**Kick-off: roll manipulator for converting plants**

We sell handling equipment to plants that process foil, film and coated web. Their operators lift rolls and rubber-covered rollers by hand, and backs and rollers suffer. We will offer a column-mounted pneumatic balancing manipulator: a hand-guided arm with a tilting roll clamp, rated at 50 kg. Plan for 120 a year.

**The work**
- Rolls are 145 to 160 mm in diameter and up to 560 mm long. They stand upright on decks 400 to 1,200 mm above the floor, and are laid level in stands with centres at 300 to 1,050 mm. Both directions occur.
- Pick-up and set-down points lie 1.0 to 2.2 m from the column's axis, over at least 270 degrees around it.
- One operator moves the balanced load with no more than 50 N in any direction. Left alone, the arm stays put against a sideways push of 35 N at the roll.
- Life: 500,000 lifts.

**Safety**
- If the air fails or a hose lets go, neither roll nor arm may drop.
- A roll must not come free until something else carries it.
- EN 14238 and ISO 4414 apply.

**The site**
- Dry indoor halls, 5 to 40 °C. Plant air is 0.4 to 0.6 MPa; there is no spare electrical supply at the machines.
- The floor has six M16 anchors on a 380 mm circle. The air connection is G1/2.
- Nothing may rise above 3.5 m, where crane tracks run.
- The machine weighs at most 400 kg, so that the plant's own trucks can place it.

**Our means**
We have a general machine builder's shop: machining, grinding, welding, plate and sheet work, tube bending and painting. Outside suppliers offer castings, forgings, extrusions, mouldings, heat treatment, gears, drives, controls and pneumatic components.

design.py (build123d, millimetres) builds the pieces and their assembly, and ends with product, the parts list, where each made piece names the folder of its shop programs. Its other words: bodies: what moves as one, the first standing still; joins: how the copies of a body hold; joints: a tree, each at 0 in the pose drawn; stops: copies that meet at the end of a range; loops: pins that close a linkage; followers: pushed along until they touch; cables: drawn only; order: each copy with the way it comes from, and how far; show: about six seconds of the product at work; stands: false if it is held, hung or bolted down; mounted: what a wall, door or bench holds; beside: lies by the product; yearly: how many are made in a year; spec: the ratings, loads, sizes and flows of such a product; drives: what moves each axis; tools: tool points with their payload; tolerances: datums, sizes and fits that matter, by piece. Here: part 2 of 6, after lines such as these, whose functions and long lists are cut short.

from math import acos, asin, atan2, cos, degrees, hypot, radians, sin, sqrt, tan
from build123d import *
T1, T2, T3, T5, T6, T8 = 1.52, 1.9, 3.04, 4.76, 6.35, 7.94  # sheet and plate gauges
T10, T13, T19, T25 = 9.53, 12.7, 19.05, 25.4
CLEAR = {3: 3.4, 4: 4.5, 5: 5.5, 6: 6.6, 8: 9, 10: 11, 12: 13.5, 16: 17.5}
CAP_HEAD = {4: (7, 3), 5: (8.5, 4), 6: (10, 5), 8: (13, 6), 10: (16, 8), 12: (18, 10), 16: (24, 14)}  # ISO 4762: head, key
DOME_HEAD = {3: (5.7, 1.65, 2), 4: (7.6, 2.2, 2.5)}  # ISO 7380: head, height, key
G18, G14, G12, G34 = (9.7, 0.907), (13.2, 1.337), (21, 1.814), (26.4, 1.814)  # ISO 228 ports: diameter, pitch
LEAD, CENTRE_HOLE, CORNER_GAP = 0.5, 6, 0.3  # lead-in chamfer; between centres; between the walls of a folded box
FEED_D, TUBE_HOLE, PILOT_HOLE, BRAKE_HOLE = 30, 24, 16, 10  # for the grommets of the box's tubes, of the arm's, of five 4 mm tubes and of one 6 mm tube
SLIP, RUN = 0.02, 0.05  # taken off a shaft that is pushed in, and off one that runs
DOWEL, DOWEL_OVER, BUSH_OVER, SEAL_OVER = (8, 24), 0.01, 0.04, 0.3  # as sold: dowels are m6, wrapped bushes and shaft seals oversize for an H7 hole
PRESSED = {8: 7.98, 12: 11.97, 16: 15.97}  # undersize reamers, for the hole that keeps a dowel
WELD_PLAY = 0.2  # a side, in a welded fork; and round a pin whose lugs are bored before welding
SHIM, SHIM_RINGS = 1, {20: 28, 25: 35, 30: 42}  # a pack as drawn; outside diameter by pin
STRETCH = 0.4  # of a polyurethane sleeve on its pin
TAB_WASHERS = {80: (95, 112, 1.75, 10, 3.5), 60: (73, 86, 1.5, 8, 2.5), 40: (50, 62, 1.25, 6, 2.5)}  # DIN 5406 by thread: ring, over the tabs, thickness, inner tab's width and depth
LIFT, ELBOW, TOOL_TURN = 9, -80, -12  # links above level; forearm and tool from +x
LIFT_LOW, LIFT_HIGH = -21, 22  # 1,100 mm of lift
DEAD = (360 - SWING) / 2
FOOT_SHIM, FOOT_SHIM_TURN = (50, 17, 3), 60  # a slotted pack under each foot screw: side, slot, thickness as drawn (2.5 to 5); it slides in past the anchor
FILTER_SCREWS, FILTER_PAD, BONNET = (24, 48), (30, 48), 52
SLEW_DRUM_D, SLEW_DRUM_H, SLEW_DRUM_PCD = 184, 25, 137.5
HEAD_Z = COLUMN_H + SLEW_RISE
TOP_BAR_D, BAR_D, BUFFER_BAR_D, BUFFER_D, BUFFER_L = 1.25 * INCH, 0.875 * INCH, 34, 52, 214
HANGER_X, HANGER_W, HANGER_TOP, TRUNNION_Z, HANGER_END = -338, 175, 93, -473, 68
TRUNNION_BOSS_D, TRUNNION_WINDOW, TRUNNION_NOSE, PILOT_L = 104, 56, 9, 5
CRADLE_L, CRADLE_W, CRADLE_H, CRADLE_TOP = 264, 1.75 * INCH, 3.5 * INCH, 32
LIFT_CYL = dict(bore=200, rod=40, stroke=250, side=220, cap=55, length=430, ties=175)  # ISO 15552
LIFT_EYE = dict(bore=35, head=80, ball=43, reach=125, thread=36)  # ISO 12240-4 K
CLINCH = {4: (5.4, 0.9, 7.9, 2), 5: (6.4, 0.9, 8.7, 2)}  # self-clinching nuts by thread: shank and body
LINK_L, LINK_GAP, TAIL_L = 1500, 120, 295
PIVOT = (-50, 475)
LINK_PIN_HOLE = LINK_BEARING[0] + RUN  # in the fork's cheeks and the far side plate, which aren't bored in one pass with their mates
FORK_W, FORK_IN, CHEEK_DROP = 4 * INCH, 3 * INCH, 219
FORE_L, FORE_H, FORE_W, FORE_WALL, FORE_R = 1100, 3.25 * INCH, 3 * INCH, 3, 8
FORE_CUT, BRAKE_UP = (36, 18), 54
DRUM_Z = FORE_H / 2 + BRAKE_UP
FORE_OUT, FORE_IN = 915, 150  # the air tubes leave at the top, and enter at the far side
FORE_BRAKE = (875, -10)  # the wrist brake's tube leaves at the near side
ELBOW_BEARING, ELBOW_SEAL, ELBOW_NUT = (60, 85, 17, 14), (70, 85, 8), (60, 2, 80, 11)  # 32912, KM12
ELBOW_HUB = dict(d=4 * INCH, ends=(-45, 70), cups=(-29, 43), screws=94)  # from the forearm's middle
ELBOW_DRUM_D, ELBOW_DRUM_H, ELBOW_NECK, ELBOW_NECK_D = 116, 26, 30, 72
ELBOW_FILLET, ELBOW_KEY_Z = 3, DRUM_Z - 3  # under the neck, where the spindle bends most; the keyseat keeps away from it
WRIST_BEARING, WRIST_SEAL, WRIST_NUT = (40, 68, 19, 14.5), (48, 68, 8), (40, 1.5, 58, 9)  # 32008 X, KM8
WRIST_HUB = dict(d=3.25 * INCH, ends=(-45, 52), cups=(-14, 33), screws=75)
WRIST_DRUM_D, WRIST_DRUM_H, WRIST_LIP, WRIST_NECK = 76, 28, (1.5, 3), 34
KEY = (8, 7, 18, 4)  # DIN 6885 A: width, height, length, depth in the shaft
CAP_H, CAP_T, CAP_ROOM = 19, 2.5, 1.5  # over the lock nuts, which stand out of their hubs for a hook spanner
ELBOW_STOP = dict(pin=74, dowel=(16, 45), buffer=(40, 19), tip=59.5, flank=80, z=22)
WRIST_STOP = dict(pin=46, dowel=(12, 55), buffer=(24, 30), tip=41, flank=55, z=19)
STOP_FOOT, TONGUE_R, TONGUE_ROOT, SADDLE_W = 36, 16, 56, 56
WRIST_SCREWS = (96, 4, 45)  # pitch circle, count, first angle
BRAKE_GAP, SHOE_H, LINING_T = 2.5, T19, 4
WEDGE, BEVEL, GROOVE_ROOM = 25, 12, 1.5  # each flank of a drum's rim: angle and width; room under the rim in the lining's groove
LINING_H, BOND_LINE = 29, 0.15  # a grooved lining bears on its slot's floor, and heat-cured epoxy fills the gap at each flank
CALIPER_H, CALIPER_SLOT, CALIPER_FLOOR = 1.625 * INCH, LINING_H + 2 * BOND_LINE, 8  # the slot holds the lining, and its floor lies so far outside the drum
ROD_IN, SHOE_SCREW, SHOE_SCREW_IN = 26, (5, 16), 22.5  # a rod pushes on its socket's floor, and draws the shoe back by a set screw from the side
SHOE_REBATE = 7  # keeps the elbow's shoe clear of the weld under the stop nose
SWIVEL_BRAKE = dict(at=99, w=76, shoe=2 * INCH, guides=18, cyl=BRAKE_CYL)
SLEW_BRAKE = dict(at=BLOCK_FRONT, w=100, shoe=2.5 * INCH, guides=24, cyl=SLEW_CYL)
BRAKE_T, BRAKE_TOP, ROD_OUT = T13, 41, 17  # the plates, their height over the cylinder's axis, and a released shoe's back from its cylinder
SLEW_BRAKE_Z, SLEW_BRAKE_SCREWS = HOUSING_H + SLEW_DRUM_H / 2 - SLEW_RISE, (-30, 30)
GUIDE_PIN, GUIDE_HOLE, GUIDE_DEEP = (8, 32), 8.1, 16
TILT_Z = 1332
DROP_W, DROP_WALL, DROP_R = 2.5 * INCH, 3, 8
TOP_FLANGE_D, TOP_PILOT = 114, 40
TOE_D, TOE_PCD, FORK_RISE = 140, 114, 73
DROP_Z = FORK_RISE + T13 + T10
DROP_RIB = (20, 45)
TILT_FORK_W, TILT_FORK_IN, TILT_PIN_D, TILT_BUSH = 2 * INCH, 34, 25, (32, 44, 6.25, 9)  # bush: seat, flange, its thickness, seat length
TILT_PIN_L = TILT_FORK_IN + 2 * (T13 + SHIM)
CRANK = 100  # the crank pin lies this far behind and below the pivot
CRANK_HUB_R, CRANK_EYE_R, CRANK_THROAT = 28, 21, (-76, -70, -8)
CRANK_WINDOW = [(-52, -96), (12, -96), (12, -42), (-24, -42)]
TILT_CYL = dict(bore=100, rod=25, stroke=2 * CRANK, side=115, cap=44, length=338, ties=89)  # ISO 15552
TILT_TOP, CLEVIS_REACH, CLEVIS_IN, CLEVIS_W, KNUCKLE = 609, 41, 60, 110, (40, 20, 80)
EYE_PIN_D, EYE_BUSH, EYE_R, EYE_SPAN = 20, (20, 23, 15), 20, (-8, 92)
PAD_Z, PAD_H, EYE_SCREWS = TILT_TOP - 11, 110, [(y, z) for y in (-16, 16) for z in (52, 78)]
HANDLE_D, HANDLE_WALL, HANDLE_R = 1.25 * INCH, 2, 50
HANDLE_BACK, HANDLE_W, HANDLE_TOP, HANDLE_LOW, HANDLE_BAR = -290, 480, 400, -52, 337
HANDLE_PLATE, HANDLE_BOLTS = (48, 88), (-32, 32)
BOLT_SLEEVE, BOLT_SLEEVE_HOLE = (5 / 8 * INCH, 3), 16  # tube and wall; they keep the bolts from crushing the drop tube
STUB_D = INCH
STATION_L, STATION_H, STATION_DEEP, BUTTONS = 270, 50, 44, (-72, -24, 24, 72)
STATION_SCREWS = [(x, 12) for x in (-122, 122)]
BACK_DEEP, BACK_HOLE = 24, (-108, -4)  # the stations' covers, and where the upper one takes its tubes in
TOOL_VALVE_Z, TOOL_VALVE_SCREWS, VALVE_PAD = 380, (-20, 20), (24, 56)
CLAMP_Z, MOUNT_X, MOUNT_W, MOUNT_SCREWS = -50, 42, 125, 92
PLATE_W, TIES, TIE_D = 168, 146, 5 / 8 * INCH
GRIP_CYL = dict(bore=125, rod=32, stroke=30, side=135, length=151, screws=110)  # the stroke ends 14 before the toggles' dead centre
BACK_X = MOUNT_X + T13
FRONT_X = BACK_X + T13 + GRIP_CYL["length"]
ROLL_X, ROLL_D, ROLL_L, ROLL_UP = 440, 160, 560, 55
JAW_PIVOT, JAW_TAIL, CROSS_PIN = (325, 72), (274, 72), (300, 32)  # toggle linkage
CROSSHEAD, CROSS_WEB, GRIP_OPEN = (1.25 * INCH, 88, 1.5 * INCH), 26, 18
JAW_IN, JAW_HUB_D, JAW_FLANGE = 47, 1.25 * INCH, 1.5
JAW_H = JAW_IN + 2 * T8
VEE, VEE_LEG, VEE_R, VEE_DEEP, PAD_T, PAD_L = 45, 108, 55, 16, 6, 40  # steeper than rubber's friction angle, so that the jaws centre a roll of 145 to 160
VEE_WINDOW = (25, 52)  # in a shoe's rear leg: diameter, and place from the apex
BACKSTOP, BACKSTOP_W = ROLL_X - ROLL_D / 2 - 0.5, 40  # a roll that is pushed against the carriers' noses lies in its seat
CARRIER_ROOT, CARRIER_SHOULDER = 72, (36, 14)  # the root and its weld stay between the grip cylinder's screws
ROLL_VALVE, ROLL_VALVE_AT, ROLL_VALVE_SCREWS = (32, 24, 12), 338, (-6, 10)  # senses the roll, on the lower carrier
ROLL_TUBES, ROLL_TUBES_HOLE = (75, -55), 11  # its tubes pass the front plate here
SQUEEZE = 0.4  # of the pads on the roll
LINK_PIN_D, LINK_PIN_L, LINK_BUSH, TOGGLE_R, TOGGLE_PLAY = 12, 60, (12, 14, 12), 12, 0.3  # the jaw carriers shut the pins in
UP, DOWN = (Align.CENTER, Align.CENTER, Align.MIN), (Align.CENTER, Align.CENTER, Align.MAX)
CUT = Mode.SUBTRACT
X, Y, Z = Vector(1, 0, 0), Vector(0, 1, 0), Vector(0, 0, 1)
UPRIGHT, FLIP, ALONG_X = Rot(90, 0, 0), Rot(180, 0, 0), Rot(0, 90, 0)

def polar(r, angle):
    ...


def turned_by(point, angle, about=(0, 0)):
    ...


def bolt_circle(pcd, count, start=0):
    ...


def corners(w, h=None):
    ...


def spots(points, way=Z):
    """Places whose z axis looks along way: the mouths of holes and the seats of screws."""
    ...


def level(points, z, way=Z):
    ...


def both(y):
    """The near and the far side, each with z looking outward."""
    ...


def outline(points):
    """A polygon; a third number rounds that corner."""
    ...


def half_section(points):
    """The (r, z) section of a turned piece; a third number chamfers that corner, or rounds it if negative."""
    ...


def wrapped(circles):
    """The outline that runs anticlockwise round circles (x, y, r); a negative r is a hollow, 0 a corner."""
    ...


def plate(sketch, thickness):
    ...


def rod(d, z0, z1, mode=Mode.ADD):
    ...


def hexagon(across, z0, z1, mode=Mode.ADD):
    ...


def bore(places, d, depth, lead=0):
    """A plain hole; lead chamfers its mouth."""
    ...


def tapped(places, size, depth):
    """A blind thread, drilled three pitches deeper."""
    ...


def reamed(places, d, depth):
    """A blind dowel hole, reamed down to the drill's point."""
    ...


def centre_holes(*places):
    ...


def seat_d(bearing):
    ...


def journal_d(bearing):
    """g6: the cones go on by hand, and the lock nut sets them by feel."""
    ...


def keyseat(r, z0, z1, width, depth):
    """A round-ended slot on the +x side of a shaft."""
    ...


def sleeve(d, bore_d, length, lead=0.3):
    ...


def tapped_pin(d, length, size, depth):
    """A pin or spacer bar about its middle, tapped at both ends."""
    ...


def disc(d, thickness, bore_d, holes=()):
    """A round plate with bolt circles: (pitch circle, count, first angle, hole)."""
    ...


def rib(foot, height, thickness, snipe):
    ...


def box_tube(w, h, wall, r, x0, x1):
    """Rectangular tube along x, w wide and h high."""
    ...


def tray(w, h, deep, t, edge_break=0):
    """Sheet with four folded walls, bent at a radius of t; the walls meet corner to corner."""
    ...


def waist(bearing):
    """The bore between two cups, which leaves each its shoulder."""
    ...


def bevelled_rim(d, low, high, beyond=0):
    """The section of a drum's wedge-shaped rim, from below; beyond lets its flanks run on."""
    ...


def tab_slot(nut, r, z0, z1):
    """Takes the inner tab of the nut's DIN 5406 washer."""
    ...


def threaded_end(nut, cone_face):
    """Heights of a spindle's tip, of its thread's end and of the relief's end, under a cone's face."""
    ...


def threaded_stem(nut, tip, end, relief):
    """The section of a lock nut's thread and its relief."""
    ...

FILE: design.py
# ================================================================ elbow and forearm
FORK_DROP = CHEEK_DROP + T25 + ELBOW_NECK + ELBOW_DRUM_H / 2 + DRUM_Z  # upper pin to the forearm's middle
ELBOW_FACE, WRIST_FACE = ELBOW_HUB["cups"][0] - ELBOW_BEARING[2], WRIST_HUB["cups"][1] + WRIST_BEARING[2]
WRIST_FLANGE_Z = -DRUM_Z - WRIST_DRUM_H / 2 - WRIST_NECK - T13


def make_fork_cheek():
    half = FORK_W / 2
    with BuildPart() as part:
        plate(wrapped([(-half, -CHEEK_DROP, 0), (half, -CHEEK_DROP, 0), (0, 0, half)]), T13)
        bore(level([(0, 0), (0, -LINK_GAP)], T13), LINK_PIN_HOLE, T13, LEAD)
    return part.part


def make_fork_web():
    """Closes the fork's front."""
    with BuildPart() as part:
        Box(FORK_IN, CHEEK_DROP, T8, align=(Align.CENTER, Align.MIN, Align.MIN))
    return part.part


def make_fork_block():
    """The tongue at its back carries the elbow's stop pin."""
    half, pin = FORK_W / 2, (-ELBOW_STOP["pin"], 0)
    with BuildPart() as part:
        plate(wrapped([(-half, -half, 0), (half, -half, 0), (half, half, 0), (-half, half, 0), (-half, TONGUE_ROOT / 2, 0), (*pin, TONGUE_R), (-half, -TONGUE_ROOT / 2, 0)]), T25)
        bore([FLIP], ELBOW_NECK_D, T25, LEAD)
        bore(level([pin], 0, -Z), PRESSED[ELBOW_STOP["dowel"][0]], T25, LEAD)
    return part.part


def make_elbow_spindle():
    """Its neck goes through the fork block at full size, and is welded above and below."""
    r, neck, seat = journal_d(ELBOW_BEARING) / 2, (ELBOW_NECK_D - RUN) / 2, DRUM_Z + ELBOW_DRUM_H / 2
    tip, end, relief = threaded_end(ELBOW_NUT, ELBOW_FACE)
    top = seat + ELBOW_NECK + T25
    with BuildPart() as part:
        revolve(half_section([(0, tip), *threaded_stem(ELBOW_NUT, tip, end, relief), (r, relief), (r, seat, -ELBOW_FILLET), (neck, seat, LEAD), (neck, top, 5), (0, top)]), Axis.Z)
        tab_slot(ELBOW_NUT, r, tip - 10, relief - 0.5)
        keyseat(r, ELBOW_KEY_Z - KEY[2] / 2, ELBOW_KEY_Z + KEY[2] / 2, KEY[0], KEY[3])
    return part.part


def make_wrist_spindle():
    r, neck, seat = journal_d(WRIST_BEARING) / 2, WRIST_SEAL[0] / 2, -DRUM_Z - WRIST_DRUM_H / 2
    tip, end, relief = (-z for z in threaded_end(WRIST_NUT, -WRIST_FACE))
    low, high, pilot = WRIST_FLANGE_Z, WRIST_FLANGE_Z + T13, (TOP_PILOT - RUN) / 2
    with BuildPart() as part:
        revolve(half_section([(0, low - PILOT_L), (pilot, low - PILOT_L, 1), (pilot, high), (neck, high), (neck, seat, LEAD), (r, seat),
                              (r, relief), *threaded_stem(WRIST_NUT, tip, end, relief)[::-1], (0, tip)]), Axis.Z)
        centre_holes(Pos(0, 0, tip))
        tab_slot(WRIST_NUT, r, relief + 0.5, tip + 10)
        keyseat(r, -DRUM_Z - KEY[2] / 2, -DRUM_Z + KEY[2] / 2, KEY[0], KEY[3])
    return part.part


def make_wrist_flange():
    with BuildPart() as part:
        Cylinder(TOP_FLANGE_D / 2, T13, align=UP)
        bore([Pos(0, 0, T13)], TOP_PILOT, T13, LEAD)
        bore(level(bolt_circle(*WRIST_SCREWS), T13), CLEAR[8], T13)
        bore([Pos(WRIST_STOP["pin"], 0, T13)], PRESSED[WRIST_STOP["dowel"][0]], T13, LEAD)
    return part.part


def keyway_top(shaft):
    return shaft / 2 + KEY[1] - KEY[3] + 0.3


def keyway(shaft):
    Box(keyway_top(shaft), KEY[0], 200, align=(Align.MIN, Align.CENTER, Align.CENTER), mode=CUT)


def make_elbow_drum():
    seat, half = journal_d(ELBOW_BEARING) / 2 + SLIP, ELBOW_DRUM_H / 2
    with BuildPart() as part:
        revolve(half_section([(seat, -half, LEAD), *bevelled_rim(ELBOW_DRUM_D, -half, half), (seat, half, ELBOW_FILLET)]), Axis.Z)
        keyway(ELBOW_BEARING[0])
    return part.part


ELBOW_SLEEVE_Z = ELBOW_HUB["cups"][1] + ELBOW_BEARING[2]


def make_elbow_sleeve():
    return sleeve(ELBOW_SEAL[0], journal_d(ELBOW_BEARING) + 0.1, DRUM_Z - ELBOW_DRUM_H / 2 - ELBOW_SLEEVE_Z, 1)


def make_wrist_drum():
    r, seat, half, (high, wide) = WRIST_DRUM_D / 2, journal_d(WRIST_BEARING) / 2 + SLIP, WRIST_DRUM_H / 2, WRIST_LIP
    with BuildPart() as part:
        revolve(half_section([(seat, -half, LEAD), (r + high, -half, LEAD), (r + high, wide - half), (r, wide - half), (r, half - wide), (r + high, half - wide),
                              (r + high, half, LEAD), (seat, half, LEAD)]), Axis.Z)
        keyway(WRIST_BEARING[0])
    return part.part


def make_wrist_sleeve():
    return sleeve(WRIST_SEAL[0], journal_d(WRIST_BEARING) + 0.1, WRIST_HUB["cups"][0] - WRIST_BEARING[2] + DRUM_Z - WRIST_DRUM_H / 2, 1)


ELBOW_CAP, WRIST_CAP = Pos(0, 0, ELBOW_HUB["ends"][0]) * FLIP, Pos(0, 0, WRIST_HUB["ends"][1])


def cap_seats(hub, z):
    return level(bolt_circle(hub["screws"], 3), z)


def swivel_hub(hub, bearing, capped_end):
    r, seat, neck, (z0, z1), (low, high) = hub["d"] / 2, seat_d(bearing) / 2, waist(bearing) / 2, hub["ends"], hub["cups"]
    with BuildPart() as part:
        revolve(half_section([(seat, z0, LEAD), (r, z0, 1), (r, z1, 1), (seat, z1, LEAD), (seat, high), (neck, high), (neck, low), (seat, low)]), Axis.Z)
        tapped([capped_end * seat for seat in cap_seats(hub, 0)], 3, 7.5)
    return part.part


def make_elbow_hub():
    return swivel_hub(ELBOW_HUB, ELBOW_BEARING, ELBOW_CAP)


def make_wrist_hub():
    return swivel_hub(WRIST_HUB, WRIST_BEARING, WRIST_CAP)


def hub_cap(hub, nut):
    """A cup over the lock nut and its washer."""
    r, room = hub["d"] / 2 - 0.5, (TAB_WASHERS[nut[0]][1] + CAP_ROOM) / 2
    with BuildPart() as part:
        revolve(half_section([(0, CAP_H - CAP_T), (room, CAP_H - CAP_T), (room, 0, LEAD), (r, 0, LEAD), (r, CAP_H, LEAD), (0, CAP_H)]), Axis.Z)
        bore(cap_seats(hub, CAP_H), CLEAR[3], CAP_H)
    return part.part


def make_elbow_cap():
    return hub_cap(ELBOW_HUB, ELBOW_NUT)


def make_wrist_cap():
    return hub_cap(WRIST_HUB, WRIST_NUT)


def make_forearm_tube():
    with BuildPart() as part:
        box_tube(FORE_W, FORE_H, FORE_WALL, FORE_R, FORE_CUT[0], FORE_L - FORE_CUT[1])
        bore([Pos(0, 0, FORE_H / 2)], ELBOW_HUB["d"], FORE_H)
        bore([Pos(FORE_L, 0, FORE_H / 2)], WRIST_HUB["d"], FORE_H)
        bore(spots([(FORE_IN, FORE_W / 2, 0)], Y), TUBE_HOLE, FORE_WALL)
        bore([Pos(FORE_OUT, 0, FORE_H / 2)], TUBE_HOLE, FORE_WALL)
        bore(spots([(FORE_BRAKE[0], -FORE_W / 2, FORE_BRAKE[1])], -Y), BRAKE_HOLE, FORE_WALL)
    return part.part


# ================================================================ brakes
def brake_plate(brake, low, high):
    """x across, y up from the cylinder's axis, z away from the drum."""
    half, cyl = brake["w"] / 2, brake["cyl"]
    plate(outline([(-half, low), (half, low), (half, high), (-half, high)]), BRAKE_T)
    bore([Pos(0, 0, BRAKE_T)], cyl["rod"] + 2, BRAKE_T)
    bore(level(corners(cyl["screws"]), BRAKE_T), cyl["screw"], BRAKE_T)
    bore(level([(x * brake["guides"], 0) for x in (-1, 1)], BRAKE_T), GUIDE_PIN[0], BRAKE_T, LEAD)


def make_swivel_brake_plate():
    with BuildPart() as part:
        brake_plate(SWIVEL_BRAKE, -BRAKE_UP, BRAKE_TOP)
    return part.part


def make_slew_brake_plate():
    with BuildPart() as part:
        brake_plate(SLEW_BRAKE, -SLEW_BRAKE["w"] / 2, T25 - SLEW_BRAKE_Z)
        bore(level([(x, T25 / 2 - SLEW_BRAKE_Z) for x in SLEW_BRAKE_SCREWS], BRAKE_T), CLEAR[12], BRAKE_T)
    return part.part


def shoe_back(brake):
    """A shoe is drawn about its drum's axis, with the brake off. With the cylinder off and the guide pins drawn, it swings out round the drum."""
    return brake["at"] + BRAKE_T - ROD_OUT


def shoe_screw_seat(brake, y):
    return Pos(shoe_back(brake) - SHOE_SCREW_IN, 0, 0) * both(y)[1]


def shoe_holes(brake):
    back, side = shoe_back(brake), brake["shoe"] / 2
    reamed(spots([(back, y * brake["guides"], 0) for y in (-1, 1)], X), GUIDE_HOLE, GUIDE_DEEP)
    bore(spots([(back, 0, 0)], X), brake["cyl"]["socket"], ROD_IN, LEAD)
    bore([shoe_screw_seat(brake, side)], SHOE_SCREW[0], side)


def caliper_block(brake, drum, back, high, mode=Mode.ADD):
    mouth = drum / 2 - BEVEL + BRAKE_GAP
    with Locations((mouth, 0, 0)):
        Box(back - mouth, brake["shoe"], high, align=(Align.MIN, Align.CENTER, Align.CENTER), mode=mode)


def caliper(brake, drum, rebate=0):
    back, floor = shoe_back(brake), drum / 2 + CALIPER_FLOOR
    with BuildPart() as part:
        caliper_block(brake, drum, back, CALIPER_H)
        caliper_block(brake, drum, floor, CALIPER_SLOT, CUT)
        shoe_holes(brake)
        if rebate:
            with Locations((back, 0, CALIPER_H / 2)):
                Box(2 * rebate, brake["shoe"], 2 * rebate, mode=CUT)
    return part.part


def make_slew_shoe():
    return caliper(SLEW_BRAKE, SLEW_DRUM_D)


def make_elbow_shoe():
    return caliper(SWIVEL_BRAKE, ELBOW_DRUM_D, SHOE_REBATE)


def make_wrist_shoe():
    with BuildPart() as part:
        with BuildSketch():
            Rectangle(shoe_back(SWIVEL_BRAKE), SWIVEL_BRAKE["shoe"], align=(Align.MIN, Align.CENTER))
            with Locations((BRAKE_GAP, 0)):
                Circle(WRIST_DRUM_D / 2 + LINING_T, mode=CUT)
        extrude(amount=SHOE_H / 2, both=True)
        shoe_holes(SWIVEL_BRAKE)
    return part.part


def saddle(hub, thickness):
    """Lies on the forearm, and takes the forces of brake and stop from the brake plate into the hub"""
    with BuildPart() as part:
        with BuildSketch():
            Rectangle(SWIVEL_BRAKE["at"], SADDLE_W, align=(Align.MIN, Align.CENTER))
            Circle(hub["d"] / 2, mode=CUT)
        extrude(amount=thickness)
    return part.part


def make_elbow_saddle():
    return saddle(ELBOW_HUB, T25)


def make_wrist_saddle():
    return saddle(WRIST_HUB, T13)


def stop_nose(stop):
    """Welded to a brake plate, about its joint's axis; the drum passes its hollow tip on the way in."""
    x, y = polar(stop["flank"], DEAD - degrees(asin(stop["buffer"][0] / 2 / stop["pin"])))
    with BuildPart() as part:
        with BuildSketch():
            Polygon((0, 0), (x, -y), (SWIVEL_BRAKE["at"], -STOP_FOOT / 2), (SWIVEL_BRAKE["at"], STOP_FOOT / 2), (x, y), align=None)
            Circle(stop["tip"], mode=CUT)
        extrude(amount=T19)
    return part.part


def make_elbow_stop():
    return stop_nose(ELBOW_STOP)


def make_wrist_stop():
    return stop_nose(WRIST_STOP)


# ================================================================ drop tube and handle
FORK_AT = (PIVOT[0] + polar(LINK_L, LIFT)[0], HEAD_Z + PIVOT[1] + polar(LINK_L, LIFT)[1])
FORE_Z = FORK_AT[1] - FORK_DROP
DROP_L = round(FORE_Z + WRIST_FLANGE_Z - T13 - TILT_Z - DROP_Z)
DROP_TOP = DROP_Z + DROP_L


def make_drop_tube():
    """Along x from its foot; -z is the side toward the handle."""
    with BuildPart() as part:
        box_tube(DROP_W, DROP_W, DROP_WALL, DROP_R, 0, DROP_L)
        bore(spots([(HANDLE_TOP + z - DROP_Z, DROP_W / 2, 0) for z in HANDLE_BOLTS], Y), BOLT_SLEEVE_HOLE, DROP_W)
    return part.part


def make_bolt_sleeve():
    d, wall = BOLT_SLEEVE
    return disc(d, DROP_W, d - 2 * wall)


def make_valve_pad():
    """Carries the tool's valve block, the load regulator or the emergency stop"""
    with BuildPart() as part:
        with BuildSketch():
            RectangleRounded(*VALVE_PAD, 3)
        extrude(amount=T6)
        bore(level([(0, z) for z in TOOL_VALVE_SCREWS], T6), 5, T6)
    return part.part


def make_top_flange():
    with BuildPart() as part:
        Cylinder(TOP_FLANGE_D / 2, T13, align=UP)
        bore([Pos(0, 0, T13)], TOP_PILOT, T13, LEAD)
        bore(level(bolt_circle(*WRIST_SCREWS), T13), 8, T13)
        bore([Pos(WRIST_STOP["pin"], 0, T13)], WRIST_STOP["dowel"][0] + 0.1, T13, LEAD)  # steadies the stop pin's foot
    return part.part


def make_toe_flange():
    return disc(TOE_D, T10, TOP_PILOT, [(TOE_PCD, 4, 45, CLEAR[10])])


def make_drop_rib():
    return rib(*DROP_RIB, T6, 6)


def make_eye_pad():
    with BuildPart() as part:
        plate(outline([(-CLEVIS_IN / 2, 0, 3), (CLEVIS_IN / 2, 0, 3), (CLEVIS_IN / 2, PAD_H, 3), (-CLEVIS_IN / 2, PAD_H, 3)]), T13)
        bore(level([(y, z + TILT_TOP - PAD_Z) for y, z in EYE_SCREWS], T13), 10, T13)
    return part.part


EYE_W, EYE_BACK, EYE_FOOT = CLEVIS_IN - 0.5, CRANK - DROP_W / 2 - T13, 30


def make_eye_bracket():
    """Carries the tilt cylinder; the pin is at the origin."""
    front, (low, high) = EYE_BACK - EYE_FOOT, EYE_SPAN
    with BuildPart() as part:
        plate(wrapped([(0, 0, EYE_R), (EYE_BACK, low, 0), (EYE_BACK, high, 0), (front, high, 0), (front - 10, (low + high) / 2, -10)]), EYE_W)
        bore([Pos(0, 0, EYE_W)], EYE_BUSH[1], EYE_W, LEAD)
        bore(spots([(EYE_BACK, z, EYE_W / 2 + y) for y, z in EYE_SCREWS], X), CLEAR[10], EYE_FOOT)
    return part.part


def handle_path(side):
    y = side * HANDLE_W / 2
    return [(0, side * (DROP_W / 2 + T6), HANDLE_TOP), (0, y, HANDLE_TOP), (HANDLE_BACK, y, HANDLE_TOP), (HANDLE_BACK, y, HANDLE_LOW), (HANDLE_BACK, side * STATION_L / 2, HANDLE_LOW)]


HANDLE_PORT = Pos(HANDLE_D / 2, 135, HANDLE_TOP) * ALONG_X  # the lower station's pilot lines enter the far tube here


def handle_tube(side):
    path = handle_path(side)
    with BuildPart() as part:
        with BuildLine():
            FilletPolyline(*path, radius=HANDLE_R)
        with BuildSketch(Plane(path[0], z_dir=Y * side)):
            Circle(HANDLE_D / 2)
            Circle(HANDLE_D / 2 - HANDLE_WALL, mode=CUT)
        sweep()
        if side > 0:
            bore([HANDLE_PORT], PILOT_HOLE, HANDLE_D / 2)
    return part.part


def make_near_handle_tube():
    return handle_tube(-1)


def make_far_handle_tube():
    return handle_tube(1)


STUB_REACH = (HANDLE_W - STATION_L) / 2
STUB_L = STUB_REACH - 11


def make_handle_stub():
    with BuildPart() as part:
        with BuildSketch(Plane.YZ):
            Circle(STUB_D / 2)
            Circle(STUB_D / 2 - HANDLE_WALL, mode=CUT)
        extrude(amount=STUB_L)
        with Locations((STUB_REACH, 0, 0)):
            Cylinder(HANDLE_D / 2, 2 * STUB_D, mode=CUT)
    return part.part


def make_handle_plate():
    with BuildPart() as part:
        with BuildSketch():
            RectangleRounded(*HANDLE_PLATE, 5)
        extrude(amount=T6)
        bore(level([(0, z) for z in HANDLE_BOLTS], T6), CLEAR[8], T6)
    return part.part


STATION_ENDS = [port for way in (-X, X) for port in spots([way * STATION_L / 2 + Z * (STATION_DEEP / 2 + 4)], way)]


def make_button_station():
    with BuildPart() as part:
        tray(STATION_L, STATION_H, STATION_DEEP, T3)
        bore(level([(x, 0) for x in BUTTONS], T3), 22.5, T3)  # IEC 60947-5-1 panel holes
        bore(STATION_ENDS, PILOT_HOLE, T3)
        bore(level(STATION_SCREWS, T3), CLEAR[5], T3)
    return part.part


def make_station_cover():
    with BuildPart() as part:
        tray(STATION_L, STATION_H, BACK_DEEP, T3)
        bore(level([(-x, y) for x, y in STATION_SCREWS], T3), CLINCH[5][0], T3)
        bore(level([(-BACK_HOLE[0], BACK_HOLE[1])], T3), PILOT_HOLE, T3)
    return part.part


# ================================================================ tilt
def make_tilt_plate():
    with BuildPart() as part:
        Cylinder(TOE_D / 2, T13, align=UP)
        bore(level(bolt_circle(TOE_PCD, 4, 45), T13), 10, T13)
    return part.part


def make_tilt_cheek():
    half = TILT_FORK_W / 2
    with BuildPart() as part:
        plate(wrapped([(half, FORK_RISE, 0), (-half, FORK_RISE, 0), (0, 0, half)]), T13)
        bore([Pos(0, 0, T13)], TILT_PIN_D, T13, LEAD)
    return part.part


def make_tilt_pin():
    return tapped_pin(TILT_PIN_D - SLIP, TILT_PIN_L, 8, 16)


def make_tilt_bush():
    r, (d, flange, thick, length) = (TILT_PIN_D + 0.08) / 2, TILT_BUSH  # pressing in closes the bore by 0.04
    with BuildPart() as part:
        revolve(half_section([(r, -length, LEAD), (d / 2 + 0.025, -length, LEAD), (d / 2 + 0.025, 0), (flange / 2, 0), (flange / 2, thick, LEAD), (r, thick, LEAD)]), Axis.Z)
    return part.part


def make_crank():
    top, low = CLAMP_Z + MOUNT_W / 2, CLAMP_Z - MOUNT_W / 2
    with BuildPart() as part:
        plate(wrapped([(MOUNT_X, low, 0), (MOUNT_X, top, 0), (0, 0, CRANK_HUB_R), CRANK_THROAT, (-CRANK, -CRANK, CRANK_EYE_R), (-10, low + 12, CRANK_EYE_R)]), T19)
        extrude(outline([(x, y, 8) for x, y in CRANK_WINDOW]), T19, dir=Z, mode=CUT)
        bore([Pos(0, 0, T19)], TILT_BUSH[0], T19, LEAD)
        bore([Pos(-CRANK, -CRANK, T19)], EYE_BUSH[1], T19, LEAD)
    return part.part


def make_crank_pin():
    return tapped_pin(EYE_PIN_D - RUN, KNUCKLE[0], 8, 13)


def make_eye_pin():
    return tapped_pin(EYE_PIN_D - RUN, CLEVIS_W, 8, 16)


def make_mount_plate():
    with BuildPart() as part:
        with BuildSketch():
            RectangleRounded(MOUNT_W, MOUNT_W, 10)
        extrude(amount=T13)
        bore(level(corners(MOUNT_SCREWS), T13), CLEAR[10], T13)
    return part.part


# ================================================================ clamp
def clamp_plate():
    with BuildSketch() as sketch:
        RectangleRounded(PLATE_W, PLATE_W, 6)
    plate(sketch.sketch, T13)
    bore(level(corners(TIES), T13), CLEAR[8], T13)


def make_back_plate():
    with BuildPart() as part:
        clamp_plate()
        bore(level(corners(MOUNT_SCREWS), T13), 10, T13)
    return part.part


def make_front_plate():
    with BuildPart() as part:
        clamp_plate()
        bore([Pos(0, 0, T13)], GRIP_CYL["rod"] + 4, T13)
        bore(level(corners(GRIP_CYL["screws"]), T13), CLEAR[12], T13)
        bore(level([ROLL_TUBES], T13), ROLL_TUBES_HOLE, T13, LEAD)
    return part.part


def make_tie_bar():
    return tapped_pin(TIE_D, GRIP_CYL["length"], 8, 16)


CARRIER_Z = JAW_H / 2 + JAW_FLANGE + WELD_PLAY + SHIM
CARRIER_H = 2 * (CARRIER_Z + T10)
JAW_PIN_L = CARRIER_H + 2 * SHIM


def make_jaw_carrier():
    root, (x, y), (out, r) = FRONT_X + T13, JAW_PIVOT, CARRIER_SHOULDER
    half = [(BACKSTOP - 6, BACKSTOP_W / 2, 6), (x, y, 24), (root + out, y, r), (root, CARRIER_ROOT / 2, 0)]
    with BuildPart() as part:
        plate(wrapped([(a, -b, r) for a, b, r in half[::-1]] + half), T10)
        bore(level([(x, -y), (x, y)], T10), EYE_PIN_D, T10, LEAD)
        bore(level([(ROLL_VALVE_AT + a, 0) for a in ROLL_VALVE_SCREWS], T10), CLEAR[4], T10)
    return part.part


def make_jaw_pin():
    return tapped_pin(EYE_PIN_D - RUN, JAW_PIN_L, 8, 16)


VEE_APEX = (ROLL_X, (ROLL_D / 2 + PAD_T - SQUEEZE) / cos(radians(VEE)))


def vee_point(leg, along, out=0):
    """On the far jaw: so far along its rear (-1) or front (1) leg, and so far outside the shoe's inner face."""
    return turned_by((leg * along, out), -leg * VEE, VEE_APEX)

def make_jaw_plate():
    middle = (VEE_APEX[0], VEE_APEX[1] - VEE_R / cos(radians(VEE)))
    with BuildPart() as part:
        plate(wrapped([(*JAW_TAIL, 15), (*JAW_PIVOT, 23), (*vee_point(-1, VEE_LEG), 0), (*middle, -VEE_R), (*vee_point(1, VEE_LEG, 2), 2),
                       (*vee_point(1, VEE_LEG, VEE_DEEP - 4), 2), (*middle, VEE_R + VEE_DEEP)]), T8)
        bore(level([JAW_PIVOT], T8), JAW_HUB_D + 0.3, T8)
        bore(level([JAW_TAIL], T8), PRESSED[LINK_PIN_D], T8, LEAD)
    return part.part


def make_jaw_hub():
    return sleeve(JAW_HUB_D, EYE_BUSH[1], JAW_H, LEAD)


SHOE_WINDOW = spots([(*vee_point(-1, VEE_WINDOW[1], T6), JAW_IN / 2)], Vector(*polar(1, 90 + VEE)))[0]


def make_jaw_shoe():
    back = (VEE_APEX[0], VEE_APEX[1] + T6 / cos(radians(VEE)))
    with BuildPart() as part:
        plate(outline([vee_point(-1, VEE_LEG), (*VEE_APEX, VEE_R), vee_point(1, VEE_LEG), vee_point(1, VEE_LEG, T6), (*back, VEE_R + T6), vee_point(-1, VEE_LEG, T6)]), JAW_IN)
        bore([SHOE_WINDOW], VEE_WINDOW[0], 2 * T6)
    return part.part


def make_jaw_pad():
    with BuildPart() as part:
        with BuildSketch():
            RectangleRounded(PAD_L, JAW_IN - 3, 3)
        extrude(amount=PAD_T)
    return part.part


TOGGLE_L = hypot(CROSS_PIN[0] - JAW_TAIL[0], CROSS_PIN[1] - JAW_TAIL[1])


def make_toggle_link():
    with BuildPart() as part:
        plate(wrapped([(0, 0, TOGGLE_R), (TOGGLE_L, 0, TOGGLE_R)]), T13)
        bore(level([(0, 0), (TOGGLE_L, 0)], T13), LINK_BUSH[1], T13, LEAD)
    return part.part


CROSS_SLOT = T13 + 2 * TOGGLE_PLAY


def make_toggle_spacer():
    return sleeve(19, LINK_PIN_D + 0.2, (JAW_IN - T13) / 2 - TOGGLE_PLAY)


def make_crosshead():
    """x across the clamp, y up, z along the rod."""
    length, wide, high = CROSSHEAD
    with BuildPart() as part:
        with BuildSketch():
            Rectangle(wide, high)
            with Locations((-wide / 2, 0), (wide / 2, 0)):
                SlotOverall(wide - CROSS_WEB, CROSS_SLOT, mode=CUT)
        extrude(amount=length / 2, both=True)
        bore([Pos(0, 0, length / 2)], CLEAR[16], length)
        bore(spots([(x * CROSS_PIN[1], high / 2, 0) for x in (-1, 1)], Y), PRESSED[LINK_PIN_D], high, LEAD)
    return part.part


# ================================================================ bought: fasteners, bearings, seals
def cap_screw(size, length):
    head, key = CAP_HEAD[size]
    with BuildPart() as part:
        revolve(half_section([(0, -length), (size / 2, -length, min(0.12 * size, 0.6)), (size / 2, 0), (head / 2, 0), (head / 2, size, 0.08 * size), (0, size)]), Axis.Z)
        hexagon(key, 0.45 * size, size, CUT)
    return part.part


def dome_screw(size, length):
    head, high, key = DOME_HEAD[size]
    with BuildPart() as part:
        revolve(half_section([(0, -length), (size / 2, -length, 0.12 * size), (size / 2, 0), (head / 2, 0), (head / 2, 0.15 * high),
                              (0.45 * head, 0.4 * high), (0.34 * head, 0.8 * high), (0.2 * head, high), (0, high)]), Axis.Z)
        hexagon(key, 0.4 * high, high, CUT)
    return part.part


def set_screw(size, length):
    with BuildPart() as part:
        revolve(half_section([(0, -length), (size / 2, -length, 0.6), (size / 2, 0), (0, 0)]), Axis.Z)
        hexagon(size / 2, -size / 2, 0, CUT)
    return part.part


def make_anchor():
    with BuildPart() as part:
        rod(16, -T19, 0)
        rod(30, 0, 3)
        hexagon(24, 3, 13)
    return part.part


def make_foot_shim():
    """About its screw; it is pushed in from the rim, slot first."""
    side, slot, thick = FOOT_SHIM
    with BuildPart() as part:
        with BuildSketch():
            RectangleRounded(side, side, 4)
            with Locations((-side / 2, 0)):
                SlotCenterToCenter(side, slot, mode=CUT)
        extrude(amount=thick)
    return part.part


def shim_pack(pin):
    return disc(SHIM_RINGS[pin], SHIM, pin + 0.1)


def nut(size, across, high, collar=0):
    with BuildPart() as part:
        hexagon(across, 0, high)
        if collar:
            rod(across - 1, high, high + collar)
        rod(size, 0, high + collar, CUT)
    return part.part


def clinch_nut(size):
    shank, deep, body, high = CLINCH[size]
    with BuildPart() as part:
        rod(shank, -deep, 0)
        rod(body, 0, high)
        rod(size, -deep, high, CUT)
    return part.part


def dowel(d, length, puller=0):
    """puller: the thread in its top by which it is drawn."""
    r = (d + DOWEL_OVER) / 2
    with BuildPart() as part:
        revolve(half_section([(0, 0), (r, 0, d / 10), (r, length, d / 10), (0, length)]), Axis.Z)
        if puller:
            bore([Pos(0, 0, length)], puller, d)
    return part.part


def make_key():
    with BuildPart() as part:
        with BuildSketch(Plane.YZ):
            SlotOverall(KEY[2] - 0.1, KEY[0] - SLIP, rotation=90)
        extrude(amount=KEY[1])
    return part.part


def bearing_ring(bearing, inner):
    d, outside, wide = bearing
    land, race, gap = (0.73 * d + 0.27 * outside) / 2, (0.4 * d + 0.6 * outside) / 2, 0 if inner else 0.05
    seat = (d if inner else outside) / 2
    with BuildPart() as part:
        revolve(half_section([(seat, 0, LEAD), (land + gap, 0), (land + gap, 0.22 * wide - gap), (race + gap, 0.4 * wide - gap), (race + gap, 0.6 * wide + gap),
                              (land + gap, 0.78 * wide + gap), (land + gap, wide), (seat, wide, LEAD)]), Axis.Z)
    return part.part


def taper_radius(bearing, share):
    return (bearing[0] + share * (bearing[1] - bearing[0])) / 2


def taper_cup(bearing):
    """Its back lies on z = 0."""
    _, outside, _, wide = bearing
    with BuildPart() as part:
        revolve(half_section([(taper_radius(bearing, 0.64) + 0.05, 0), (outside / 2, 0, LEAD), (outside / 2, wide), (taper_radius(bearing, 0.87) + 0.05, wide)]), Axis.Z)
    return part.part


def taper_cone(bearing):
    """With its rollers and cage."""
    d, _, wide, cup = bearing
    small, large, back = (taper_radius(bearing, share) for share in (0.64 + 0.23 * 1.5 / cup, 0.87, 0.45))
    with BuildPart() as part:
        revolve(half_section([(d / 2, 0.5), (taper_radius(bearing, 0.3), 0.5), (small, 1.5), (large, cup), (back, wide - 1.5), (back, wide), (d / 2, wide, LEAD)]), Axis.Z)
    return part.part


def shaft_seal(seal):
    r, outside, wide = seal[0] / 2, (seal[1] + SEAL_OVER) / 2, seal[2]
    with BuildPart() as part:
        revolve(half_section([(outside, 0, LEAD), (outside, wide), (r + 1.5, wide), (r + 1.5, 3), (r - 0.2, 2), (r - 0.2, 1.4), (r + 1.5, 0.5), (r + 3, 0.5), (r + 3, wide - 2),
                              (outside - 2, wide - 2), (outside - 2, 0)]), Axis.Z)
    return part.part


def lock_nut(size):
    d, _, outside, high = size
    with BuildPart() as part:
        revolve(half_section([(d / 2, 0), (outside / 2, 0, 2.5), (outside / 2, high, LEAD), (d / 2, high)]), Axis.Z)
        with PolarLocations(outside / 2, 4, 45):
            Box(5, 6, high, align=UP, mode=CUT)
    return part.part


def tab_washer(size):
    d, (ring, outside, thick, wide, deep) = size[0], TAB_WASHERS[size[0]]
    with BuildPart() as part:
        with BuildSketch():
            Circle(ring / 2)
            with PolarLocations(ring / 2, 8):
                Rectangle(outside - ring, wide)
            Circle(outside / 2, mode=Mode.INTERSECT)
            Circle(d / 2 + 0.1, mode=CUT)
            with Locations((d / 2, 0)):
                Rectangle(2 * deep, wide)
        extrude(amount=thick)
    return part.part


def plain_bush(size, flange=0, play=0.03):
    """Wrapped steel bush with a PTFE lining, with its bore as fitted; a flange lies above z = 0."""
    d, outside, length = size
    with BuildPart() as part:
        rod(outside + BUSH_OVER, -length, 0)
        if flange:
            rod(outside + 7, 0, flange)
        rod(d + play, -length, flange, CUT)
    return part.part


def make_buffer():
    return sleeve(BUFFER_D, BUFFER_BAR_D + 0.2, BUFFER_L, 1)


def stop_buffer(size, pin):
    return sleeve(size[0], pin - STRETCH, size[1], 1)


def grooved_lining(brake, drum, high):
    with BuildPart() as part:
        caliper_block(brake, drum, drum / 2 + CALIPER_FLOOR, LINING_H)
        groove = half_section([(0, -high / 2), *bevelled_rim(drum, -high / 2, high / 2, GROOVE_ROOM), (0, high / 2)])
        revolve(Pos(BRAKE_GAP, 0, 0) * groove, Axis((BRAKE_GAP, 0, 0), Z), mode=CUT)
    return part.part


def make_wrist_lining():
    with BuildPart() as part:
        with BuildSketch():
            with Locations((BRAKE_GAP, 0)):
                Circle(WRIST_DRUM_D / 2 + LINING_T)
                Circle(WRIST_DRUM_D / 2, mode=CUT)
            Rectangle(WRIST_DRUM_D, SWIVEL_BRAKE["shoe"] - 2, align=(Align.MIN, Align.CENTER), mode=Mode.INTERSECT)
        extrude(amount=SHOE_H / 2, both=True)
    return part.part


# ================================================================ bought: cylinders, with the rod along z from the rear face
PORT_DEEP = 10


def cylinder_room(cyl, z0, z1):
    rod(cyl["bore"], z0, z1, CUT)
    rod(cyl["rod"] + 0.1, z1, cyl["length"] + 60, CUT)


def piston(cyl, z0, z1, shoulder):
    rod(cyl["bore"] - 0.1, z0, z1)
    rod(cyl["rod"], z1, shoulder)


def end_cap(cyl, z0):
    with BuildSketch(Plane.XY.offset(z0)) as sketch:
        RectangleRounded(cyl["side"], cyl["side"], (cyl["side"] - cyl["ties"]) / 2)
    extrude(sketch.sketch, cyl["cap"])


def cap_port(cyl, front):
    return Pos(-cyl["side"] / 2, 0, cyl["length"] - cyl["cap"] / 2 if front else cyl["cap"] / 2) * Rot(0, -90, 0)


def air_way(cyl, front, size):
    """A cap's port, and the passage from it to the piston."""
    port = cap_port(cyl, front)
    bore([port], size[0], PORT_DEEP + 4)
    bore([port], 0.8 * size[0], 36)
    bore([Pos(25 - cyl["side"] / 2, 0, port.position.Z) * (Pos() if front else FLIP)], 0.75 * size[0], cyl["cap"] / 2)


def piston_length(cyl):
    return cyl["length"] - 2 * cyl["cap"] - cyl["stroke"]


def lift_reach(angle):
    """From the trunnion to the tail pin."""
    x, z = turned_by((-TAIL_L, 0), angle, PIVOT)
    return hypot(x - HANGER_X, z - TRUNNION_Z)


LIFT_EYE_Z = lift_reach(LIFT) - CRADLE_TOP
LIFT_OUT = lift_reach(LIFT) + (LIFT_CYL["stroke"] - lift_reach(LIFT_LOW) - lift_reach(LIFT_HIGH)) / 2  # the used stroke lies in the middle
LIFT_SHOULDER, LIFT_THREAD, JAM_NUT_H = LIFT_EYE_Z - LIFT_EYE["reach"] - 22, 72, 18
LIFT_FEET = level(corners(LIFT_CYL["ties"]), 0, -Z)


def make_lift_caps():
    """Both caps with their tie rods and nuts, and the rod's gland."""
    cyl = LIFT_CYL
    with BuildPart() as part:
        end_cap(cyl, 0)
        end_cap(cyl, cyl["length"] - cyl["cap"])
        rod(75, cyl["length"], cyl["length"] + 45)
        cylinder_room(cyl, cyl["cap"], cyl["length"] - cyl["cap"])
        air_way(cyl, True, G34)
        air_way(cyl, False, G34)
        with BuildSketch(Plane.XY.offset(cyl["length"])):
            with Locations(*corners(cyl["ties"])):
                RegularPolygon(12, 6, major_radius=False)
        extrude(amount=15)
        with Locations(*corners(cyl["ties"])):
            Cylinder(8, cyl["length"] + 24, align=UP)
        bore(LIFT_FEET, 16, 26)
    return part.part


def make_lift_barrel():
    cyl = LIFT_CYL
    with BuildPart() as part:
        rod(cyl["bore"] + 10, cyl["cap"], cyl["length"] - cyl["cap"])
        rod(cyl["bore"], 0, cyl["length"], CUT)
    return part.part


def make_lift_rod():
    cyl = LIFT_CYL
    with BuildPart() as part:
        piston(cyl, cyl["cap"] + LIFT_OUT, cyl["cap"] + LIFT_OUT + piston_length(cyl), LIFT_SHOULDER)
        rod(LIFT_EYE["thread"], LIFT_SHOULDER, LIFT_SHOULDER + LIFT_THREAD)
    return part.part


def make_rod_eye():
    """The pin runs along y through the origin."""
    eye = LIFT_EYE
    with BuildPart() as part:
        extrude(Plane.XZ * wrapped([(0, 0, eye["head"] / 2), (-22, -66, 0), (22, -66, 0)]), 14, both=True)
        Cylinder(24, eye["ball"], rotation=(90, 0, 0))
        rod(50, -eye["reach"], -62)
        hexagon(50, -eye["reach"], 22 - eye["reach"])
        Cylinder(eye["bore"] / 2, eye["ball"], rotation=(90, 0, 0), mode=CUT)
        rod(eye["thread"], -eye["reach"], 56 - eye["reach"], CUT)
    return part.part


TILT_FEET = level(corners(TILT_CYL["ties"]), 0, -Z)
KNUCKLE_Z = TILT_TOP + CRANK - CLEVIS_REACH
TILT_SHOULDER, TILT_THREAD, TILT_NUT_H, CLEVIS_T = KNUCKLE_Z - KNUCKLE[2] - 12, 40, 10, 16


CUSHION_SCREW = (10, 8)
CUSHION_SEATS = [Pos(-20, 0, cap_port(TILT_CYL, front).position.Z) * both(TILT_CYL["side"] / 2)[1] for front in (False, True)]


def make_cushion_screw():
    d, length = CUSHION_SCREW
    with BuildPart() as part:
        revolve(half_section([(0, -length), (d / 2, -length), (d / 2, 0), (7, 0), (7, 3, LEAD), (0, 3)]), Axis.Z)
        hexagon(4, 0, 3, CUT)
    return part.part


def make_tilt_rear_cap():
    with BuildPart() as part:
        end_cap(TILT_CYL, 0)
        air_way(TILT_CYL, False, G12)
        bore(TILT_FEET, 10, 18)
        bore(CUSHION_SEATS[:1], CUSHION_SCREW[0], PORT_DEEP)
    return part.part


def make_tilt_front_cap():
    cyl = TILT_CYL
    with BuildPart() as part:
        end_cap(cyl, cyl["length"] - cyl["cap"])
        rod(55, cyl["length"], cyl["length"] + 26)
        with Locations(*level(corners(cyl["ties"]), cyl["length"])):
            Cylinder(8, 10, align=UP)
        cylinder_room(cyl, cyl["cap"], cyl["length"] - cyl["cap"])
        air_way(cyl, True, G12)
        bore(CUSHION_SEATS[1:], CUSHION_SCREW[0], PORT_DEEP)
    return part.part


def make_tilt_barrel():
    cyl = TILT_CYL
    with BuildPart() as part:
        with BuildSketch(Plane.XY.offset(cyl["cap"])):
            Circle(cyl["bore"] / 2 + 4)
            for turn in (45, 135):
                SlotCenterToCenter(cyl["ties"] * sqrt(2), 15, rotation=turn)
            Circle(cyl["bore"] / 2, mode=CUT)
        extrude(amount=cyl["length"] - 2 * cyl["cap"])
    return part.part


def make_tilt_rod():
    cyl = TILT_CYL
    with BuildPart() as part:
        piston(cyl, cyl["cap"] + cyl["stroke"], cyl["length"] - cyl["cap"], TILT_SHOULDER)
        rod(20, TILT_SHOULDER, TILT_SHOULDER + TILT_THREAD)
    return part.part


def make_rear_clevis():
    with BuildPart() as part:
        with BuildSketch():
            RectangleRounded(TILT_CYL["side"], TILT_CYL["side"], 12)
        extrude(amount=-CLEVIS_T)
        extrude(Plane.XZ * wrapped([(0, -CLEVIS_REACH, 19), (35, -CLEVIS_T, 0), (-35, -CLEVIS_T, 0)]), CLEVIS_W / 2, both=True)
        with Locations((0, 0, -CLEVIS_T)):
            Box(TILT_CYL["side"], CLEVIS_IN, 60, align=DOWN, mode=CUT)
        bore(spots([(0, CLEVIS_W / 2, -CLEVIS_REACH)], Y), EYE_PIN_D, CLEVIS_W)
        bore(level(corners(TILT_CYL["ties"]), 0), CLEAR[10], CLEVIS_T)
    return part.part


def make_knuckle():
    """ISO 8140 rod clevis; the pin runs along y through the origin."""
    wide, gap, reach = KNUCKLE
    with BuildPart() as part:
        extrude(Plane.XZ * outline([(-wide / 2, -52), (wide / 2, -52), (wide / 2, 25, 12), (-wide / 2, 25, 12)]), wide / 2, both=True)
        rod(34, -reach, -52)
        with Locations((0, 0, -40)):
            Box(wide, gap, 80, align=UP, mode=CUT)
        Cylinder(EYE_PIN_D / 2, wide, rotation=(90, 0, 0), mode=CUT)
        rod(20, -reach, -40, CUT)
    return part.part


GRIP_WALL = 25
GRIP_FACE = level(corners(GRIP_CYL["screws"]), GRIP_CYL["length"])
GRIP_PORTS = [Pos(-GRIP_CYL["side"] / 2, y, 13) * Rot(0, -90, 0) for y in (40, 6)]
GRIP_ROD_END = CROSS_PIN[0] - CROSSHEAD[0] / 2 - BACK_X - T13


def make_grip_cylinder():
    cyl = GRIP_CYL
    with BuildPart() as part:
        with BuildSketch() as sketch:
            Rectangle(cyl["side"], cyl["side"])
            chamfer(sketch.vertices(), 8)
        extrude(amount=cyl["length"])
        cylinder_room(cyl, GRIP_WALL, cyl["length"] - GRIP_WALL)
        bore(GRIP_FACE, 12, 20)
        bore(GRIP_PORTS, G14[0], PORT_DEEP + 2)
    return part.part


def make_grip_rod():
    cyl = GRIP_CYL
    front = cyl["length"] - GRIP_WALL - GRIP_OPEN
    with BuildPart() as part:
        piston(cyl, GRIP_WALL + cyl["stroke"] - GRIP_OPEN, front, GRIP_ROD_END)
        bore([Pos(0, 0, GRIP_ROD_END)], 16, 25)
    return part.part


BRAKE_WALL = (16, 12)


def brake_port(cyl):
    return Pos(0, -cyl["side"] / 2, BRAKE_WALL[0] / 2) * UPRIGHT


def brake_cylinder(cyl):
    with BuildPart() as part:
        with BuildSketch():
            RectangleRounded(cyl["side"], cyl["side"], 8)
        extrude(amount=cyl["length"])
        cylinder_room(cyl, BRAKE_WALL[0], cyl["length"] - BRAKE_WALL[1])
        bore(level(corners(cyl["screws"]), cyl["length"]), CLEAR[cyl["screw"]], cyl["length"])
        bore([brake_port(cyl)], G18[0], PORT_DEEP)
    return part.part


def brake_rod(cyl):
    with BuildPart() as part:
        piston(cyl, BRAKE_WALL[0], cyl["length"] - BRAKE_WALL[1] - cyl["stroke"], cyl["length"] + ROD_OUT + ROD_IN)
        chamfer(part.edges().sort_by(Axis.Z)[-1], LEAD)
    return part.part


# ================================================================ bought: air preparation, valves, fittings
STUB, NIPPLE, SOCKET = 8, 8, 14  # thread length of a fitting; how far a push-in socket stands out, and how deep it is


def sockets(places, tube, out=NIPPLE, deep=SOCKET):
    """Push-in sockets, with their mouths at places."""
    with Locations(*places):
        Cylinder(tube / 2 + 3, out, align=DOWN)
    bore(places, tube, deep)


def outlet(tube):
    """Where the tube leaves an elbow."""
    return Pos(tube + 14, 0, tube + 10) * ALONG_X


def elbow(port, tube):
    body, high = tube + 6, outlet(tube).position.Z
    with BuildPart() as part:
        rod(port[0], -STUB, 0)
        hexagon(port[0] + 3, 0, 6)
        rod(body + 1, 6, high + body / 2 + 1)
        with Locations(outlet(tube)):
            Cylinder(body / 2, tube + 14, align=DOWN)
        bore([outlet(tube)], tube, tube + 16)
        rod(0.6 * tube, -STUB, high, CUT)
    return part.part


CHECK_HEAD = (20, 22, 14)
TAP_AND_PILOT = spots([(CHECK_HEAD[0] / 2, y, 33) for y in (5, -5)], X)


def check_elbow(port):
    """With a pilot-operated check valve in its head. The tap carries its own tube's pressure to the other elbow's pilot."""
    with BuildPart() as part:
        add(elbow(port, 8))
        with Locations((0, 0, 26)):
            Box(*CHECK_HEAD, align=UP)
        bore(TAP_AND_PILOT, 4, 8)
    return part.part


TEE_OUTLETS = [outlet(6), Pos(0, 0, 13) * outlet(6)]


def make_brake_tee():
    """An elbow with two sockets, one over the other."""
    with BuildPart() as part:
        add(elbow(G18, 6))
        rod(13, TEE_OUTLETS[0].position.Z + 6, TEE_OUTLETS[1].position.Z + 7)
        sockets(TEE_OUTLETS[1:], 6, 20, 22)
        rod(3.6, 0, TEE_OUTLETS[1].position.Z, CUT)
    return part.part


BRANCH_H, INLINE_H, FUSE_H, BRANCH_PITCH = 22, 28, 36, 12


def plug_in(tube, high, across=()):
    """A fitting whose stem goes into a push-in socket, with sockets of its own at across; with none, a blanking plug."""
    with BuildPart() as part:
        rod(tube + 0.04, -STUB, 0)
        with BuildSketch():
            if len(across) > 1:
                SlotCenterToCenter(across[-1] - across[0], tube + 6, rotation=90)
            else:
                Circle(tube / 2 + 3)
        extrude(amount=high)
        if across:
            bore(level([(0, y) for y in across], high), tube, SOCKET)
    return part.part


def gland(size, way, across, high):
    with BuildPart() as part:
        rod(size, -STUB - 2, 0)
        hexagon(across, 0, 6)
        with Locations((0, 0, 6)):
            Cone(across / 2, across / 2 - 2, high - 6, align=UP)
        rod(way, -STUB - 2, high, CUT)
    return part.part


def bushing(hole, wall, blind=False):
    r = 1.03 * hole / 2  # squeezed in its hole
    with BuildPart() as part:
        revolve(half_section([(hole / 2 - 1.5, -wall - 1), (r, -wall - 1, 0.5), (r, 0), (hole / 2 + 3, 0), (hole / 2 + 3, 2), (hole / 2 - 1.5, 2, 1)]), Axis.Z)
        if blind:
            rod(hole, -1, 0)
    return part.part


FILTER_SIDE, FILTER_H, FILTER_MID = 70, 65, -33
FILTER_PORTS = [Pos(0, 0, FILTER_MID) * side for side in both(FILTER_SIDE / 2)]
BONNET_STEM, BOWL_NECK = 44, 56
BOWL_SEAT, GAUGE_SEAT = Pos(0, 0, -FILTER_H) * FLIP, Pos(FILTER_SIDE / 2, 0, FILTER_MID) * ALONG_X


def make_filter_body():
    with BuildPart() as part:
        with BuildSketch() as sketch:
            Rectangle(FILTER_SIDE, FILTER_SIDE)
            chamfer(sketch.vertices(), 12)
        extrude(amount=-FILTER_H)
        bore(FILTER_PORTS, G12[0], PORT_DEEP + 2)
        bore(FILTER_PORTS[:1], 10, FILTER_SIDE)
        bore([Pos()], BONNET_STEM, 10)
        bore([BOWL_SEAT], BOWL_NECK, 10)
        bore([GAUGE_SEAT], G14[0], PORT_DEEP)
    return part.part


def make_filter_knob():
    with BuildPart() as part:
        revolve(half_section([(0, -STUB), (BONNET_STEM / 2, -STUB), (BONNET_STEM / 2, 0), (BONNET / 2, 0), (BONNET / 2, 20), (23, 24), (23, 42), (25, 42), (24, 88, 3), (0, 88)]), Axis.Z)
        with Locations((0, 0, 46)):
            with PolarLocations(25.5, 12):
                Cylinder(2.5, 42, align=UP, mode=CUT)
    return part.part


def make_filter_bowl():
    top = -FILTER_H
    with BuildPart() as part:
        revolve(half_section([(BOWL_NECK / 2, top + STUB), (BOWL_NECK / 2, top), (31, top), (31, top - 18), (28, top - 20), (27, top - 95, 12), (7, top - 95), (7, top - 112),
                              (0, top - 112), (0, top - 91), (24, top - 91, 10), (25, top + STUB)]), Axis.Z)
        with Locations((31, 0, top - 10)):  # the bayonet's latch
            Box(6, 14, 14)
        with Locations((0, 0, top - 52)), PolarLocations(29.5, 4):  # sight windows
            Box(6, 16, 50, mode=CUT)
    return part.part


def make_filter_gauge():
    with BuildPart() as part:
        revolve(half_section([(0, -STUB), (G14[0] / 2, -STUB), (G14[0] / 2, 0), (8, 0), (8, 8), (25, 8, 3), (25, 30, 1), (21, 30), (21, 27), (0, 27)]), Axis.Z)
        with Locations(Pos(0, 0, 27) * Rot(0, 0, 180)):
            Box(14, 1.5, 1, align=(Align.MIN, Align.CENTER, Align.MIN))
        with Locations((0, 0, 27)), PolarLocations(17.5, 11, 45, 270, endpoint=True):  # 0 to 10 bar
            Box(4, 0.8, 0.6, mode=CUT)
    return part.part


def make_small_gauge():
    with BuildPart() as part:
        revolve(half_section([(0, -STUB), (G18[0] / 2, -STUB), (G18[0] / 2, 0), (6, 0), (6, 5), (13.5, 5, 2), (13.5, 18, LEAD), (12, 18), (12, 16), (0, 16)]), Axis.Z)
        with Locations(Pos(0, 0, 16) * Rot(0, 0, 180)):
            Box(8, 1, 1, align=(Align.MIN, Align.CENTER, Align.MIN))
        with Locations((0, 0, 16)), PolarLocations(10, 9, 45, 270, endpoint=True):  # 0 to 4 bar
            Box(2.5, 0.6, 0.6, mode=CUT)
    return part.part


def make_filter_nut():
    with BuildPart() as part:
        with BuildSketch():
            RegularPolygon(33, 12)
            Circle(BONNET / 2, mode=CUT)
        extrude(amount=12)
    return part.part


INLET_END = Pos(0, 0, 22) * Rot(0, 48, 0) * Pos(0, 0, 85)
